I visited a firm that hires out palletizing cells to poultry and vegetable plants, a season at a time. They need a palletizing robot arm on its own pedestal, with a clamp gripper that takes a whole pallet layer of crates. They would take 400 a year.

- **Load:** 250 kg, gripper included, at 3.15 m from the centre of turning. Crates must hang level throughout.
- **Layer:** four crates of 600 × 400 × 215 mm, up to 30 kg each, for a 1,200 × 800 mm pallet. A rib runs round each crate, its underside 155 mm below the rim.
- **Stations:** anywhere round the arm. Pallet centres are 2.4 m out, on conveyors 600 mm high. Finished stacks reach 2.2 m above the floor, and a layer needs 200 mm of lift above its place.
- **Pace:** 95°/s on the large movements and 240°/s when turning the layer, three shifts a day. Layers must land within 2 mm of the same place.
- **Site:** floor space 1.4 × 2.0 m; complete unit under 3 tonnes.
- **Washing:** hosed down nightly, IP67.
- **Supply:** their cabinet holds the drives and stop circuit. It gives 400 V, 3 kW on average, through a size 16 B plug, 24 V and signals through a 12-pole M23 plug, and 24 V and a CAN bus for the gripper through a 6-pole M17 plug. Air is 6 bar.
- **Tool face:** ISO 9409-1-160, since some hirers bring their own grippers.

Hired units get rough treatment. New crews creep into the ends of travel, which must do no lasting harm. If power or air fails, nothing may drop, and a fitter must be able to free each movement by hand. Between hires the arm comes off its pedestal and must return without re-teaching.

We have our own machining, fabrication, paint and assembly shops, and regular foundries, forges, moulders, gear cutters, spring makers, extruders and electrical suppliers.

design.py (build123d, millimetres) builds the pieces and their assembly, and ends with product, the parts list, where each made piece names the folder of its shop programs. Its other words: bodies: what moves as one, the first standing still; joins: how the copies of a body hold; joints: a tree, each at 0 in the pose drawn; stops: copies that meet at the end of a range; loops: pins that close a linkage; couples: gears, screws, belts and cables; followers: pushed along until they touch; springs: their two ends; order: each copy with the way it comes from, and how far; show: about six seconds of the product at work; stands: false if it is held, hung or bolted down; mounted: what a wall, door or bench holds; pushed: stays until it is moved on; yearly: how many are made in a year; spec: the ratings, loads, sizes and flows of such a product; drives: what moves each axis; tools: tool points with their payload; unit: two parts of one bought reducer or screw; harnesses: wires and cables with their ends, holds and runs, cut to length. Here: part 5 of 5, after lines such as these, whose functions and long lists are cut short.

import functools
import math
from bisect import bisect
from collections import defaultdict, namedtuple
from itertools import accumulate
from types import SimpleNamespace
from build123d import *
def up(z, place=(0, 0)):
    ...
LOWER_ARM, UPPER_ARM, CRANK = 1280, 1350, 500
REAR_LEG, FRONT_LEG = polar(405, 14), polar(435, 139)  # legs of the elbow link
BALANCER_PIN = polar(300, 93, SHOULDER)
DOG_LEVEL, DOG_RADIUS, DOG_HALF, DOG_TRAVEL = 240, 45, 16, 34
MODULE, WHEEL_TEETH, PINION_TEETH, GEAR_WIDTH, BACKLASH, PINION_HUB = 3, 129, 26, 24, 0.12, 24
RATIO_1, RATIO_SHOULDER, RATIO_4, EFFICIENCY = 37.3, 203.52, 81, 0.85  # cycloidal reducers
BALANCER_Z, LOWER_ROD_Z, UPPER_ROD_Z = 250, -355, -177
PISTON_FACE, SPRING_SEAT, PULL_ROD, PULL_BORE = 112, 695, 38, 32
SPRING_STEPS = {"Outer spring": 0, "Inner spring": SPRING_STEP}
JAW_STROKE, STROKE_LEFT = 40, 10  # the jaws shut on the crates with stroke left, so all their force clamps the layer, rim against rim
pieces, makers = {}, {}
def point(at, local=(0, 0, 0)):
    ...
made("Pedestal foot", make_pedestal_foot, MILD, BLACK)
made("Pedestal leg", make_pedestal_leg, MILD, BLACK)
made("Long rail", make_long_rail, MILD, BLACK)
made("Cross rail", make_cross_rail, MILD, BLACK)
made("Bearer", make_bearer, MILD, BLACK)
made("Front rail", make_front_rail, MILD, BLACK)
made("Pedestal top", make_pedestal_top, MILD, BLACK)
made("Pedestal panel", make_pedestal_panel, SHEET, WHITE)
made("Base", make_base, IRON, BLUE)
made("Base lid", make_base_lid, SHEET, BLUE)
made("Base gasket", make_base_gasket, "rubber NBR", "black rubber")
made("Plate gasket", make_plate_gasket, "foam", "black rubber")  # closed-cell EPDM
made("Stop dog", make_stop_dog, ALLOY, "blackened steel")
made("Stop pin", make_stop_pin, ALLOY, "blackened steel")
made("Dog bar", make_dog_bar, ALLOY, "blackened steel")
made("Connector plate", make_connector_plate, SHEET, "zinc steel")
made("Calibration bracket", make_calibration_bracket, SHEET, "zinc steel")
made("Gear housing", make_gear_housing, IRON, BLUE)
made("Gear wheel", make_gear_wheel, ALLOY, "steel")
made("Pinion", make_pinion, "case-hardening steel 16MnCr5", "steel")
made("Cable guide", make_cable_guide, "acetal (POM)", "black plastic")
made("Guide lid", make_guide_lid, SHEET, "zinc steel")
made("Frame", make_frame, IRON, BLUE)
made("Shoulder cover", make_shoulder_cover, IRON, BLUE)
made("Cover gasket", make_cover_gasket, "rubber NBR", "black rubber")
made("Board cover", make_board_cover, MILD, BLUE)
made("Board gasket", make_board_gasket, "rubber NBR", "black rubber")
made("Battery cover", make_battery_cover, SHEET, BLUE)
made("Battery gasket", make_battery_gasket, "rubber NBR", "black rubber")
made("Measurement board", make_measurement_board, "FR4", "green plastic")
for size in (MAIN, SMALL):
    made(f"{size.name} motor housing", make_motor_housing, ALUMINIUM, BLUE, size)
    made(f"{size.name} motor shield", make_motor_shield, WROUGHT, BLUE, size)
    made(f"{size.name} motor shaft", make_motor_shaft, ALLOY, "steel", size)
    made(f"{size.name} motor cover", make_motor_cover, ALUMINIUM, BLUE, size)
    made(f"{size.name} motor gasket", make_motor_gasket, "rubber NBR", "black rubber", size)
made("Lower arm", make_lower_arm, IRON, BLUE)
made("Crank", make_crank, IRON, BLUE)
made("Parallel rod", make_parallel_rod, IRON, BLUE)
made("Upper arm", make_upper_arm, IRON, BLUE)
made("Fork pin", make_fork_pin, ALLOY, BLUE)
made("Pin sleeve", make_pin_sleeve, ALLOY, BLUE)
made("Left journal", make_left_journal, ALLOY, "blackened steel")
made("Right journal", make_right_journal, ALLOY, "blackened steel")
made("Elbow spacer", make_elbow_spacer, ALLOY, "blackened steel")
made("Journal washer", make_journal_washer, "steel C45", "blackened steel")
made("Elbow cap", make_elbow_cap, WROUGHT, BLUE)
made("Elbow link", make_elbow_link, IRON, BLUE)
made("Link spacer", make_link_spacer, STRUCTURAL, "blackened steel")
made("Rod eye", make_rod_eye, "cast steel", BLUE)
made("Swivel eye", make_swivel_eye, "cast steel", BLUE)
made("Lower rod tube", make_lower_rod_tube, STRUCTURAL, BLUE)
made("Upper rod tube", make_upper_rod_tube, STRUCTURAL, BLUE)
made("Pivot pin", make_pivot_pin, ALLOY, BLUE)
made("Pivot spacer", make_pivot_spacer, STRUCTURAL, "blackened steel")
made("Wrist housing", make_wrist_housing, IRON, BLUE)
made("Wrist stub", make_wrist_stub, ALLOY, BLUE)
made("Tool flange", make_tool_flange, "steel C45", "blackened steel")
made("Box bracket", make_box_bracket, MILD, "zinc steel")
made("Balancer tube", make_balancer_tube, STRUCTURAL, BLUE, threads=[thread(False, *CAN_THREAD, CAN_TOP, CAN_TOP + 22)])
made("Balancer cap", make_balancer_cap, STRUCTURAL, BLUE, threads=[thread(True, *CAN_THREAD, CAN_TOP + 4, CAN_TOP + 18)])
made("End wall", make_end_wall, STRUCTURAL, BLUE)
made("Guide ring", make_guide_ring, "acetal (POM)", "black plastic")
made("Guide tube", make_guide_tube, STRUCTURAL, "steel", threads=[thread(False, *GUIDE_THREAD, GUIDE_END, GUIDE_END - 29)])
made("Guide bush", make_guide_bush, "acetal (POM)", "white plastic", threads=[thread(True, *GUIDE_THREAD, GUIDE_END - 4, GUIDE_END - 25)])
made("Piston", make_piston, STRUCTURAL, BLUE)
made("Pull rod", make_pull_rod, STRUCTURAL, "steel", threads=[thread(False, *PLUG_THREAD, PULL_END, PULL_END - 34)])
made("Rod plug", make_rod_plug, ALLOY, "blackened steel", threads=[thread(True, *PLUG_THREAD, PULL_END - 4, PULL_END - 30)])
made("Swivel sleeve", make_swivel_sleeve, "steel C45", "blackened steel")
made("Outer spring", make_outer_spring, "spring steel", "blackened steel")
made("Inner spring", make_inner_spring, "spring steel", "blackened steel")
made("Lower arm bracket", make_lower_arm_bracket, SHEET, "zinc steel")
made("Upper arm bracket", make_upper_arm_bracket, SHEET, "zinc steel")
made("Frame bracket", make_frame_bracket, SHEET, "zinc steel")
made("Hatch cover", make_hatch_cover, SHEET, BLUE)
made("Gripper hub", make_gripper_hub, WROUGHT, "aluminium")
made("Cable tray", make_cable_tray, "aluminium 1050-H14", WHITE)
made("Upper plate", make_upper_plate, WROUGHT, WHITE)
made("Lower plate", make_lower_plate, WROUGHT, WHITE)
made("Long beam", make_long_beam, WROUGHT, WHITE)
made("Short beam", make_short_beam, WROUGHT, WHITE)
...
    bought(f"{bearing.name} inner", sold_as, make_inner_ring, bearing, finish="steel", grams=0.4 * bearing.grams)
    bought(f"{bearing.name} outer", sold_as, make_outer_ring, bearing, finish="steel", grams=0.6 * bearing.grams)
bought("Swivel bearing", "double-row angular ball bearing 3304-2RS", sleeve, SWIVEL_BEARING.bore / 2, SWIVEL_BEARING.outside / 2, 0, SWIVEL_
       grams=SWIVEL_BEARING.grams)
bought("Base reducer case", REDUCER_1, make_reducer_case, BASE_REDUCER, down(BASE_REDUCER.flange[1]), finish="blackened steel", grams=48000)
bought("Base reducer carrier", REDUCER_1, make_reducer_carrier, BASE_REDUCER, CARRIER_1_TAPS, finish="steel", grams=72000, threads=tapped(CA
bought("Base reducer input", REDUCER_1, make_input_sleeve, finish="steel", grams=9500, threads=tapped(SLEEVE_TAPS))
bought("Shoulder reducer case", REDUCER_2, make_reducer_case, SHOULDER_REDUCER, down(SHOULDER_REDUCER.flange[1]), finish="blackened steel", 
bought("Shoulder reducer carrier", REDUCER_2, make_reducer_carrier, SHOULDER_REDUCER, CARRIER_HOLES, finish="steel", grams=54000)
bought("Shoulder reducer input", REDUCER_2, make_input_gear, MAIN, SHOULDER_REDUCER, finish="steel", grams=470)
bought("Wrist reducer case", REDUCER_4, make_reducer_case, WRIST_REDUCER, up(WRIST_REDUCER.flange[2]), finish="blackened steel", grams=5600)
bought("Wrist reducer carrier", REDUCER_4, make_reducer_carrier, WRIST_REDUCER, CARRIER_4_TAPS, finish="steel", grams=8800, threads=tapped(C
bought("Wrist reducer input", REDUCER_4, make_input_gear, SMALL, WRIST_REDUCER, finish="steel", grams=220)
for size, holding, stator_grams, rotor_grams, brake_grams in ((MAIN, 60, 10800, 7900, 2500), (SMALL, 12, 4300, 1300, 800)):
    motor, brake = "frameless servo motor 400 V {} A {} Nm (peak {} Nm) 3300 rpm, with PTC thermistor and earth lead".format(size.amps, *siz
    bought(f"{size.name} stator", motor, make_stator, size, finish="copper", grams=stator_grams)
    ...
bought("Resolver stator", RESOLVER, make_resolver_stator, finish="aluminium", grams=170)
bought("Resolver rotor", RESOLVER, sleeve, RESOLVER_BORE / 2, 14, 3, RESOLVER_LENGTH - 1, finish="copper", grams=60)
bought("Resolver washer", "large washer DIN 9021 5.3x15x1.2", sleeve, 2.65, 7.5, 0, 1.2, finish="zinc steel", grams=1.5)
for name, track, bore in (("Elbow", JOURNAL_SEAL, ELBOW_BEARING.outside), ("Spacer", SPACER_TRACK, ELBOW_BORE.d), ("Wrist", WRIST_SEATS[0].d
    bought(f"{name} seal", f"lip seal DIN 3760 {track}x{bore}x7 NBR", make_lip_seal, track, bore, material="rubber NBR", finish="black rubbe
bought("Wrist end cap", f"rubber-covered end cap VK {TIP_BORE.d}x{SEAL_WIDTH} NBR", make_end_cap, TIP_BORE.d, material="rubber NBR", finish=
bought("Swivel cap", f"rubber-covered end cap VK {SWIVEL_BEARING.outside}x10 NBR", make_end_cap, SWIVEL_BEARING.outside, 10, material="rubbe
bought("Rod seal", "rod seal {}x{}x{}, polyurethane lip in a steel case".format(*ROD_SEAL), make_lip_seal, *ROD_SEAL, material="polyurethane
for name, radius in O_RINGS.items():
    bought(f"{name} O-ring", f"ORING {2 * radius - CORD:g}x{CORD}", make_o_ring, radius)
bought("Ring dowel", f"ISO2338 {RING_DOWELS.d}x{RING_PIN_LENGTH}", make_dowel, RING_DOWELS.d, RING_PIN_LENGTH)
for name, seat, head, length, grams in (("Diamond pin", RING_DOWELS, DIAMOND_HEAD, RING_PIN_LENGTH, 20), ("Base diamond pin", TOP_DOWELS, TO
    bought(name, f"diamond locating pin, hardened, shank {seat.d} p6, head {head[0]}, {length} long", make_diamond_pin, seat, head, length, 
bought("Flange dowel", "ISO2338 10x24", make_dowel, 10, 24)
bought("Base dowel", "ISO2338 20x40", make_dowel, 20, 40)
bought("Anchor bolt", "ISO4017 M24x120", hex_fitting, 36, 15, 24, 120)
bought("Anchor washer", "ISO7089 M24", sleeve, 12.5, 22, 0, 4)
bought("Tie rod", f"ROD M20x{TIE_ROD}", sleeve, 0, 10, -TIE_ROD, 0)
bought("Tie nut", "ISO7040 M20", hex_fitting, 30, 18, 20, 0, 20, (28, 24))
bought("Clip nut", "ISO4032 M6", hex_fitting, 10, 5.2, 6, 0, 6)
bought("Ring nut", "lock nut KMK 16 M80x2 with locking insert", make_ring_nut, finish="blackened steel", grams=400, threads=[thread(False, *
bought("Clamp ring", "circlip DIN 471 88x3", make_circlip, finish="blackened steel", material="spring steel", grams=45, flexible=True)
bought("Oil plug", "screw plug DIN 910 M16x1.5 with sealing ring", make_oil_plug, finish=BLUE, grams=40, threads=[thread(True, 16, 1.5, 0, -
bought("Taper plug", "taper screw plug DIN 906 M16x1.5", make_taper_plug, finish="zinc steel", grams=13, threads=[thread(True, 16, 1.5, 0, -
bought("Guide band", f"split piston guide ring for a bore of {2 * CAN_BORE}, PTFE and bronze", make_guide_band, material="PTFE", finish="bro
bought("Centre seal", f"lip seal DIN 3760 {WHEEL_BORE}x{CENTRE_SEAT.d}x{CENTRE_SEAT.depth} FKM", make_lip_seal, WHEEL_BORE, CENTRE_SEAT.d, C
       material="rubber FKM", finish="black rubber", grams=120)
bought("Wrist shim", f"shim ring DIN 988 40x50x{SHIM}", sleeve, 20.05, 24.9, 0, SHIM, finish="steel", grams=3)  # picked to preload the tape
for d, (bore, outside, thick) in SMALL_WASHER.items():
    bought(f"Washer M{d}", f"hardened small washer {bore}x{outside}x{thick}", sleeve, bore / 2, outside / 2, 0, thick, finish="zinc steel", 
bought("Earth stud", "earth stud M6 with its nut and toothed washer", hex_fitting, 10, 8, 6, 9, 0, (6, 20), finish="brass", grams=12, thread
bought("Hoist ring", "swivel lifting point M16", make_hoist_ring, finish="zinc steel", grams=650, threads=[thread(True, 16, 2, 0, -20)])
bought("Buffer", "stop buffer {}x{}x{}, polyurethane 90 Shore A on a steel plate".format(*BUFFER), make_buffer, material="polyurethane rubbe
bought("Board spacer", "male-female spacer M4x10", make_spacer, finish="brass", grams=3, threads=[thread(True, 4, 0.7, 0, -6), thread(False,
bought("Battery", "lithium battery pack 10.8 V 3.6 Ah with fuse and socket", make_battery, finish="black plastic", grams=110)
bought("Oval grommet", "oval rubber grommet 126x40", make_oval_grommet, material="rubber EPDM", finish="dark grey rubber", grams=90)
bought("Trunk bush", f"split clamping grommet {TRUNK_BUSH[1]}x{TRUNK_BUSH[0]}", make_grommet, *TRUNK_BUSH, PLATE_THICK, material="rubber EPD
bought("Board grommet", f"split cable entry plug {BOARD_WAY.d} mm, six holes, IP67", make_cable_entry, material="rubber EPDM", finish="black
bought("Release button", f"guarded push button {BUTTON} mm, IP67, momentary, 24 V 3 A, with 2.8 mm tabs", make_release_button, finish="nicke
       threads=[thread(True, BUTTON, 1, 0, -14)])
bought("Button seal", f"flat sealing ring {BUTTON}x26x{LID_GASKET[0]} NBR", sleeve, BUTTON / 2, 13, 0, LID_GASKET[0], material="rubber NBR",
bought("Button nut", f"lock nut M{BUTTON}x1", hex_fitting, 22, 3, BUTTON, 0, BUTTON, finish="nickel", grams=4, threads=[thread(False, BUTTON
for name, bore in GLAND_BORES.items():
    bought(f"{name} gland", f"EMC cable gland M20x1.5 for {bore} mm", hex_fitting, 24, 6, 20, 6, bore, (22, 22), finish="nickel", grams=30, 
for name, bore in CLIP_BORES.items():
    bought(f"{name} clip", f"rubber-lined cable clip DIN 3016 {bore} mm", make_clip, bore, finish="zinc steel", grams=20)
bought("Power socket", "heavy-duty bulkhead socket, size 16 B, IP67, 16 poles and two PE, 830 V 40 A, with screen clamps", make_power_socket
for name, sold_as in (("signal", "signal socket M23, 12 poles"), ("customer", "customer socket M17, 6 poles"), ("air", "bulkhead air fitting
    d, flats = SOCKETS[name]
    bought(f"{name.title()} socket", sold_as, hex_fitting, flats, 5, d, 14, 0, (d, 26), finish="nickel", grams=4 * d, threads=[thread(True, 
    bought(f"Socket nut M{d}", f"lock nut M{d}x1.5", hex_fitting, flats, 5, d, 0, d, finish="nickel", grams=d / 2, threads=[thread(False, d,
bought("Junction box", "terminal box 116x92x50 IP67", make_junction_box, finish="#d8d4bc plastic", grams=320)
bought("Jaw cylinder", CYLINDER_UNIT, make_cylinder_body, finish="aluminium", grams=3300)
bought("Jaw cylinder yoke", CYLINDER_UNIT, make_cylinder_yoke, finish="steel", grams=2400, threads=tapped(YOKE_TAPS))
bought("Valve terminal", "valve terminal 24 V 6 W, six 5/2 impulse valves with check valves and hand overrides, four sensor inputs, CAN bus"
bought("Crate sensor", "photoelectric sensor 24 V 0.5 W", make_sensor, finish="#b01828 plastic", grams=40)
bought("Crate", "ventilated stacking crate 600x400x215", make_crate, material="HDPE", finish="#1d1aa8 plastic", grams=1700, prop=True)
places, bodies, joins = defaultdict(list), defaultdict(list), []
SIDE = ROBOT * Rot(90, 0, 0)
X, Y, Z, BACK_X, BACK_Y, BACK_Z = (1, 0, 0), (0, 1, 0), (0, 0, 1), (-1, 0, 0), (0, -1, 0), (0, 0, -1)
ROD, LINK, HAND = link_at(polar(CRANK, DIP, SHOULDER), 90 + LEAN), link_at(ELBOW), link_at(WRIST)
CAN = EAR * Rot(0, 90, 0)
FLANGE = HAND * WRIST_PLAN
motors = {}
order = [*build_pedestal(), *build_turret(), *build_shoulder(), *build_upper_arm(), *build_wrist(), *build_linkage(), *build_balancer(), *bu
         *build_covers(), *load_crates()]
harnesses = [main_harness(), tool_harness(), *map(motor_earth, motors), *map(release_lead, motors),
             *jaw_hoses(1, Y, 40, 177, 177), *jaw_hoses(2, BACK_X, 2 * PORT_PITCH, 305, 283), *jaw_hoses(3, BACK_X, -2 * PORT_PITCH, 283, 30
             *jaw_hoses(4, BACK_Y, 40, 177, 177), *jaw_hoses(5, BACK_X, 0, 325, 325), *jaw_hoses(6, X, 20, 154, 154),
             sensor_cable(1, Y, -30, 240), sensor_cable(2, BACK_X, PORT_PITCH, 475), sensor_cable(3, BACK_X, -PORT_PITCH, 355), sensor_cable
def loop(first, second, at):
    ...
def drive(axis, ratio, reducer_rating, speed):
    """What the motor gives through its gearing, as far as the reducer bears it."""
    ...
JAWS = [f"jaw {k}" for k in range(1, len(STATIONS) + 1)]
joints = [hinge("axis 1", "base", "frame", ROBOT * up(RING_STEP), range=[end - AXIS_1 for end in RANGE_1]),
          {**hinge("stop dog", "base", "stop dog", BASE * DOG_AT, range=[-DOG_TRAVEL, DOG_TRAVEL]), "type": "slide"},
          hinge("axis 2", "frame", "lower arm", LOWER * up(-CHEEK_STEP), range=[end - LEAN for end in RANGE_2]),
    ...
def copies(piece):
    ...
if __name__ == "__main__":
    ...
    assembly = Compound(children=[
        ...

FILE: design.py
        *copies("Upper arm"),  # Upper arm
        *copies("Fork pin"),  # Fork pin
        *copies("Pin sleeve"),  # Pin sleeve
        *copies("Left journal"),  # Left journal
        *copies("Right journal"),  # Right journal
        *copies("Elbow spacer"),  # Elbow spacer
        *copies("Journal washer"),  # Journal washer
        *copies("Elbow cap"),  # Elbow cap
        *copies("Elbow link"),  # Elbow link
        *copies("Link spacer"),  # Link spacer
        *copies("Rod eye"),  # Rod eye
        *copies("Swivel eye"),  # Swivel eye
        *copies("Lower rod tube"),  # Lower rod tube
        *copies("Upper rod tube"),  # Upper rod tube
        *copies("Pivot pin"),  # Pivot pin
        *copies("Pivot spacer"),  # Pivot spacer
        *copies("Wrist housing"),  # Wrist housing
        *copies("Wrist stub"),  # Wrist stub
        *copies("Tool flange"),  # Tool flange
        *copies("Box bracket"),  # Box bracket
        *copies("Balancer tube"),  # Balancer tube
        *copies("Balancer cap"),  # Balancer cap
        *copies("End wall"),  # End wall
        *copies("Guide ring"),  # Guide ring
        *copies("Guide tube"),  # Guide tube
        *copies("Guide bush"),  # Guide bush
        *copies("Piston"),  # Piston
        *copies("Pull rod"),  # Pull rod
        *copies("Rod plug"),  # Rod plug
        *copies("Swivel sleeve"),  # Swivel sleeve
        *copies("Outer spring"),  # Outer spring
        *copies("Inner spring"),  # Inner spring
        *copies("Lower arm bracket"),  # Lower arm bracket
        *copies("Upper arm bracket"),  # Upper arm bracket
        *copies("Frame bracket"),  # Frame bracket
        *copies("Hatch cover"),  # Hatch cover
        *copies("Gripper hub"),  # Gripper hub
        *copies("Cable tray"),  # Cable tray
        *copies("Upper plate"),  # Upper plate
        *copies("Lower plate"),  # Lower plate
        *copies("Long beam"),  # Long beam
        *copies("Short beam"),  # Short beam
        *copies("Bar post"),  # Bar post
        *copies("Centre bar"),  # Centre bar
        *copies("End plate"),  # End plate
        *copies("Beam cap"),  # Beam cap
        *copies("Fascia"),  # Fascia
        *copies("Jaw"),  # Jaw
        *copies("Side jaw"),  # Side jaw
        *copies("Rod bearing inner"),  # Rod bearing inner
        *copies("Rod bearing outer"),  # Rod bearing outer
        *copies("Crank bearing inner"),  # Crank bearing inner
        *copies("Crank bearing outer"),  # Crank bearing outer
        *copies("Elbow bearing inner"),  # Elbow bearing inner
        *copies("Elbow bearing outer"),  # Elbow bearing outer
        *copies("Link bearing inner"),  # Link bearing inner
        *copies("Link bearing outer"),  # Link bearing outer
        *copies("Wrist bearing inner"),  # Wrist bearing inner
        *copies("Wrist bearing outer"),  # Wrist bearing outer
        *copies("Main front bearing inner"),  # Main front bearing inner
        *copies("Main front bearing outer"),  # Main front bearing outer
        *copies("Main rear bearing inner"),  # Main rear bearing inner
        *copies("Main rear bearing outer"),  # Main rear bearing outer
        *copies("Wrist front bearing inner"),  # Wrist front bearing inner
        *copies("Wrist front bearing outer"),  # Wrist front bearing outer
        *copies("Wrist rear bearing inner"),  # Wrist rear bearing inner
        *copies("Wrist rear bearing outer"),  # Wrist rear bearing outer
        *copies("Swivel bearing"),  # Swivel bearing
        *copies("Base reducer case"),  # Base reducer case
        *copies("Base reducer carrier"),  # Base reducer carrier
        *copies("Base reducer input"),  # Base reducer input
        *copies("Shoulder reducer case"),  # Shoulder reducer case
        *copies("Shoulder reducer carrier"),  # Shoulder reducer carrier
        *copies("Shoulder reducer input"),  # Shoulder reducer input
        *copies("Wrist reducer case"),  # Wrist reducer case
        *copies("Wrist reducer carrier"),  # Wrist reducer carrier
        *copies("Wrist reducer input"),  # Wrist reducer input
        *copies("Main stator"),  # Main stator
        *copies("Main rotor"),  # Main rotor
        *copies("Main brake"),  # Main brake
        *copies("Main brake disc"),  # Main brake disc
        *copies("Main key"),  # Main key
        *copies("Main brake key"),  # Main brake key
        *copies("Main wave washer"),  # Main wave washer
        *copies("Main end washer"),  # Main end washer
        *copies("Main shaft seal"),  # Main shaft seal
        *copies("Wrist stator"),  # Wrist stator
        *copies("Wrist rotor"),  # Wrist rotor
        *copies("Wrist brake"),  # Wrist brake
        *copies("Wrist brake disc"),  # Wrist brake disc
        *copies("Wrist key"),  # Wrist key
        *copies("Wrist brake key"),  # Wrist brake key
        *copies("Wrist wave washer"),  # Wrist wave washer
        *copies("Wrist end washer"),  # Wrist end washer
        *copies("Wrist shaft seal"),  # Wrist shaft seal
        *copies("Resolver stator"),  # Resolver stator
        *copies("Resolver rotor"),  # Resolver rotor
        *copies("Resolver washer"),  # Resolver washer
        *copies("Elbow seal"),  # Elbow seal
        *copies("Spacer seal"),  # Spacer seal
        *copies("Wrist seal"),  # Wrist seal
        *copies("Wrist end cap"),  # Wrist end cap
        *copies("Swivel cap"),  # Swivel cap
        *copies("Rod seal"),  # Rod seal
        *copies("Deck O-ring"),  # Deck O-ring
        *copies("Deck screw O-ring"),  # Deck screw O-ring
        *copies("Main motor O-ring"),  # Main motor O-ring
        *copies("Wrist motor O-ring"),  # Wrist motor O-ring
        *copies("Base reducer O-ring"),  # Base reducer O-ring
        *copies("Shoulder reducer O-ring"),  # Shoulder reducer O-ring
        *copies("Wrist reducer O-ring"),  # Wrist reducer O-ring
        *copies("Output O-ring"),  # Output O-ring
        *copies("Crank O-ring"),  # Crank O-ring
        *copies("Ring dowel"),  # Ring dowel
        *copies("Diamond pin"),  # Diamond pin
        *copies("Flange dowel"),  # Flange dowel
        *copies("Base dowel"),  # Base dowel
        *copies("Base diamond pin"),  # Base diamond pin
        *copies("Anchor bolt"),  # Anchor bolt
        *copies("Anchor washer"),  # Anchor washer
        *copies("Tie rod"),  # Tie rod
        *copies("Tie nut"),  # Tie nut
        *copies("Clip nut"),  # Clip nut
        *copies("Ring nut"),  # Ring nut
        *copies("Clamp ring"),  # Clamp ring
        *copies("Oil plug"),  # Oil plug
        *copies("Taper plug"),  # Taper plug
        *copies("Guide band"),  # Guide band
        *copies("Centre seal"),  # Centre seal
        *copies("Wrist shim"),  # Wrist shim
        *copies("Washer M8"),  # Washer M8
        *copies("Washer M12"),  # Washer M12
        *copies("Washer M16"),  # Washer M16
        *copies("Earth stud"),  # Earth stud
        *copies("Hoist ring"),  # Hoist ring
        *copies("Buffer"),  # Buffer
        *copies("Board spacer"),  # Board spacer
        *copies("Battery"),  # Battery
        *copies("Oval grommet"),  # Oval grommet
        *copies("Trunk bush"),  # Trunk bush
        *copies("Board grommet"),  # Board grommet
        *copies("Release button"),  # Release button
        *copies("Button seal"),  # Button seal
        *copies("Button nut"),  # Button nut
        *copies("Main gland"),  # Main gland
        *copies("Wrist gland"),  # Wrist gland
        *copies("Signal gland"),  # Signal gland
        *copies("Trunk clip"),  # Trunk clip
        *copies("Left clip"),  # Left clip
        *copies("Right clip"),  # Right clip
        *copies("Tray clip"),  # Tray clip
        *copies("Power socket"),  # Power socket
        *copies("Signal socket"),  # Signal socket
        *copies("Socket nut M25"),  # Socket nut M25
        *copies("Customer socket"),  # Customer socket

        *copies("Socket nut M20"),  # Socket nut M20
        *copies("Air socket"),  # Air socket
        *copies("Junction box"),  # Junction box
        *copies("Jaw cylinder"),  # Jaw cylinder
        *copies("Jaw cylinder yoke"),  # Jaw cylinder yoke
        *copies("Valve terminal"),  # Valve terminal
        *copies("Crate sensor"),  # Crate sensor
        *copies("Crate"),  # Crate
        *copies("Screw M5x8"),  # Screw M5x8
        *copies("Screw M16x50"),  # Screw M16x50
        *copies("Screw M8x25"),  # Screw M8x25
        *copies("Screw M16x100"),  # Screw M16x100
        *copies("Screw M20x70"),  # Screw M20x70
        *copies("Screw M4x8"),  # Screw M4x8
        *copies("Screw M6x16"),  # Screw M6x16
        *copies("Screw M6x12"),  # Screw M6x12
        *copies("Screw M5x16"),  # Screw M5x16
        *copies("Screw M5x50"),  # Screw M5x50
        *copies("Screw M4x10"),  # Screw M4x10
        *copies("Screw M5x10"),  # Screw M5x10
        *copies("Screw M6x20"),  # Screw M6x20
        *copies("Screw M12x35"),  # Screw M12x35
        *copies("Screw M12x50"),  # Screw M12x50
        *copies("Screw M16x140"),  # Screw M16x140
        *copies("Screw M8x30"),  # Screw M8x30
        *copies("Screw M12x45"),  # Screw M12x45
        *copies("Screw M10x40"),  # Screw M10x40
        *copies("Screw M12x30"),  # Screw M12x30
        *copies("Screw M5x40"),  # Screw M5x40
        *copies("Screw M4x16"),  # Screw M4x16
        *copies("Screw M16x90"),  # Screw M16x90
        *copies("Screw M20x60"),  # Screw M20x60
        *copies("Screw M8x80"),  # Screw M8x80
        *copies("Button screw M10x20"),  # Button screw M10x20
        *copies("Screw M4x40"),  # Screw M4x40
        *copies("Button screw M6x12"),  # Button screw M6x12
        *copies("Screw M12x120"),  # Screw M12x120
        *copies("Screw M6x70"),  # Screw M6x70
        *copies("Screw M6x80"),  # Screw M6x80
        *copies("Screw M5x12"),  # Screw M5x12
    ])

product = {
    "name": "Four-axis palletizing robot with crate gripper",
    "yearly": 400,
    "pieces": pieces,
    "bodies": dict(bodies),
    "joins": joins,
    "joints": joints,
    "loops": [loop("parallel rod", "upper arm", ROD * Pos(LOWER_ARM, 0)), loop("lower rod", "link", LINK * up(LOWER_ROD_Z, REAR_LEG)),
              loop("upper rod", "wrist", HAND * up(UPPER_ROD_Z, FRONT_LEG)), loop("balancer rod", "frame", SIDE * up(BALANCER_Z, BALANCER_PIN))],
    "couples": [{"follows": "wheel", "drive": "axis 1", "ratio": RATIO_1, "between": ["Base reducer input-1", "Base reducer carrier-1"], "unit": True},
                {"follows": "rotor 1", "drive": "wheel", "ratio": -WHEEL_TEETH / PINION_TEETH, "between": ["Pinion-1", "Gear wheel-1"]},
                {"follows": "rotor 2", "drive": "axis 2", "ratio": -RATIO_SHOULDER, "between": [motors[2].gear, "Shoulder reducer carrier-1"], "unit": True},
                {"follows": "rotor 3", "drive": "axis 3", "ratio": RATIO_SHOULDER, "between": [motors[3].gear, "Shoulder reducer carrier-2"], "unit": True},
                {"follows": "rotor 4", "drive": "axis 4", "ratio": RATIO_4, "between": [motors[4].gear, "Wrist reducer carrier-1"], "unit": True}],
    "stops": [*[{"joint": jaw, "at": 0, "between": [bodies[jaw][1], f"Crate-{crate}"]} for jaw, crate in zip(JAWS, (1, 2, 4, 3, 2, 1))],
              *[{"joint": jaw, "at": JAW_STROKE, "between": [f"Jaw cylinder yoke-{k}", f"Jaw cylinder-{k}"]} for k, jaw in enumerate(JAWS, 1)],
              *[{"joint": "stop dog", "at": end, "between": ["Stop dog-1", "Base-1"]} for end in (-DOG_TRAVEL, DOG_TRAVEL)]],
    "followers": [{"joint": "stop dog", "between": ["Stop dog-1", "Stop pin-1"], "pushed": True}],
    "springs": [{"copy": f"{spring}-1", "from": ["balancer rod", point(CAN * up(PISTON_FACE + step))],
                 "to": ["balancer", point(CAN * up(SPRING_SEAT - step))]} for spring, step in SPRING_STEPS.items()],
    # Within that angle between the arms, weight and 250 kg ask 4.6 kNm of axis 3 and 7.8 kNm of axis 2, which the balancer brings down to 4.4.
    "drives": [drive(1, RATIO_1 * WHEEL_TEETH / PINION_TEETH, 4900, 95), drive(2, RATIO_SHOULDER, 7000, 95), drive(3, RATIO_SHOULDER, 7000, 95), drive(4, RATIO_4, 1000, 240),
               *[{"joint": jaw, "by": [f"Jaw cylinder-{k}", f"Jaw cylinder yoke-{k}"], "rated": 1680, "peak": 1680, "speed": 200} for k, jaw in enumerate(JAWS, 1)]],
    "tools": [{"on": "Tool flange-1", "at": point(FLANGE), "payload_kg": 250}],  # the gripper that is drawn is part of this rating, not added to it
    "harnesses": harnesses,
    "order": order,
    "stands": False,
    "mounted": [f"Pedestal foot-{k}" for k in range(1, 5)],
    "spec": {"grams": 2660000,
             "volts": 400, "watts": 3000, "ip": 67, "mates": [["Tool flange-1", "PCD 160"]],
             "loads": [{"on": "Tool flange-1", "newtons": 2450, "way": list(BACK_Z), "at": point(FLANGE)}]},
    "show": [{"move": {"axis 1": 70, "axis 4": -90}, "seconds": 1.3}, {"move": {"axis 2": 64, "axis 3": 35}, "seconds": 1.3},
             {"move": dict.fromkeys(JAWS, JAW_STROKE), "seconds": 0.5}, {"move": dict.fromkeys(JAWS, 0), "seconds": 0.5},
             {"move": {"axis 2": 0, "axis 3": 0}, "seconds": 1.3}, {"move": {"axis 1": 0, "axis 4": 0}, "seconds": 1.3}],
}
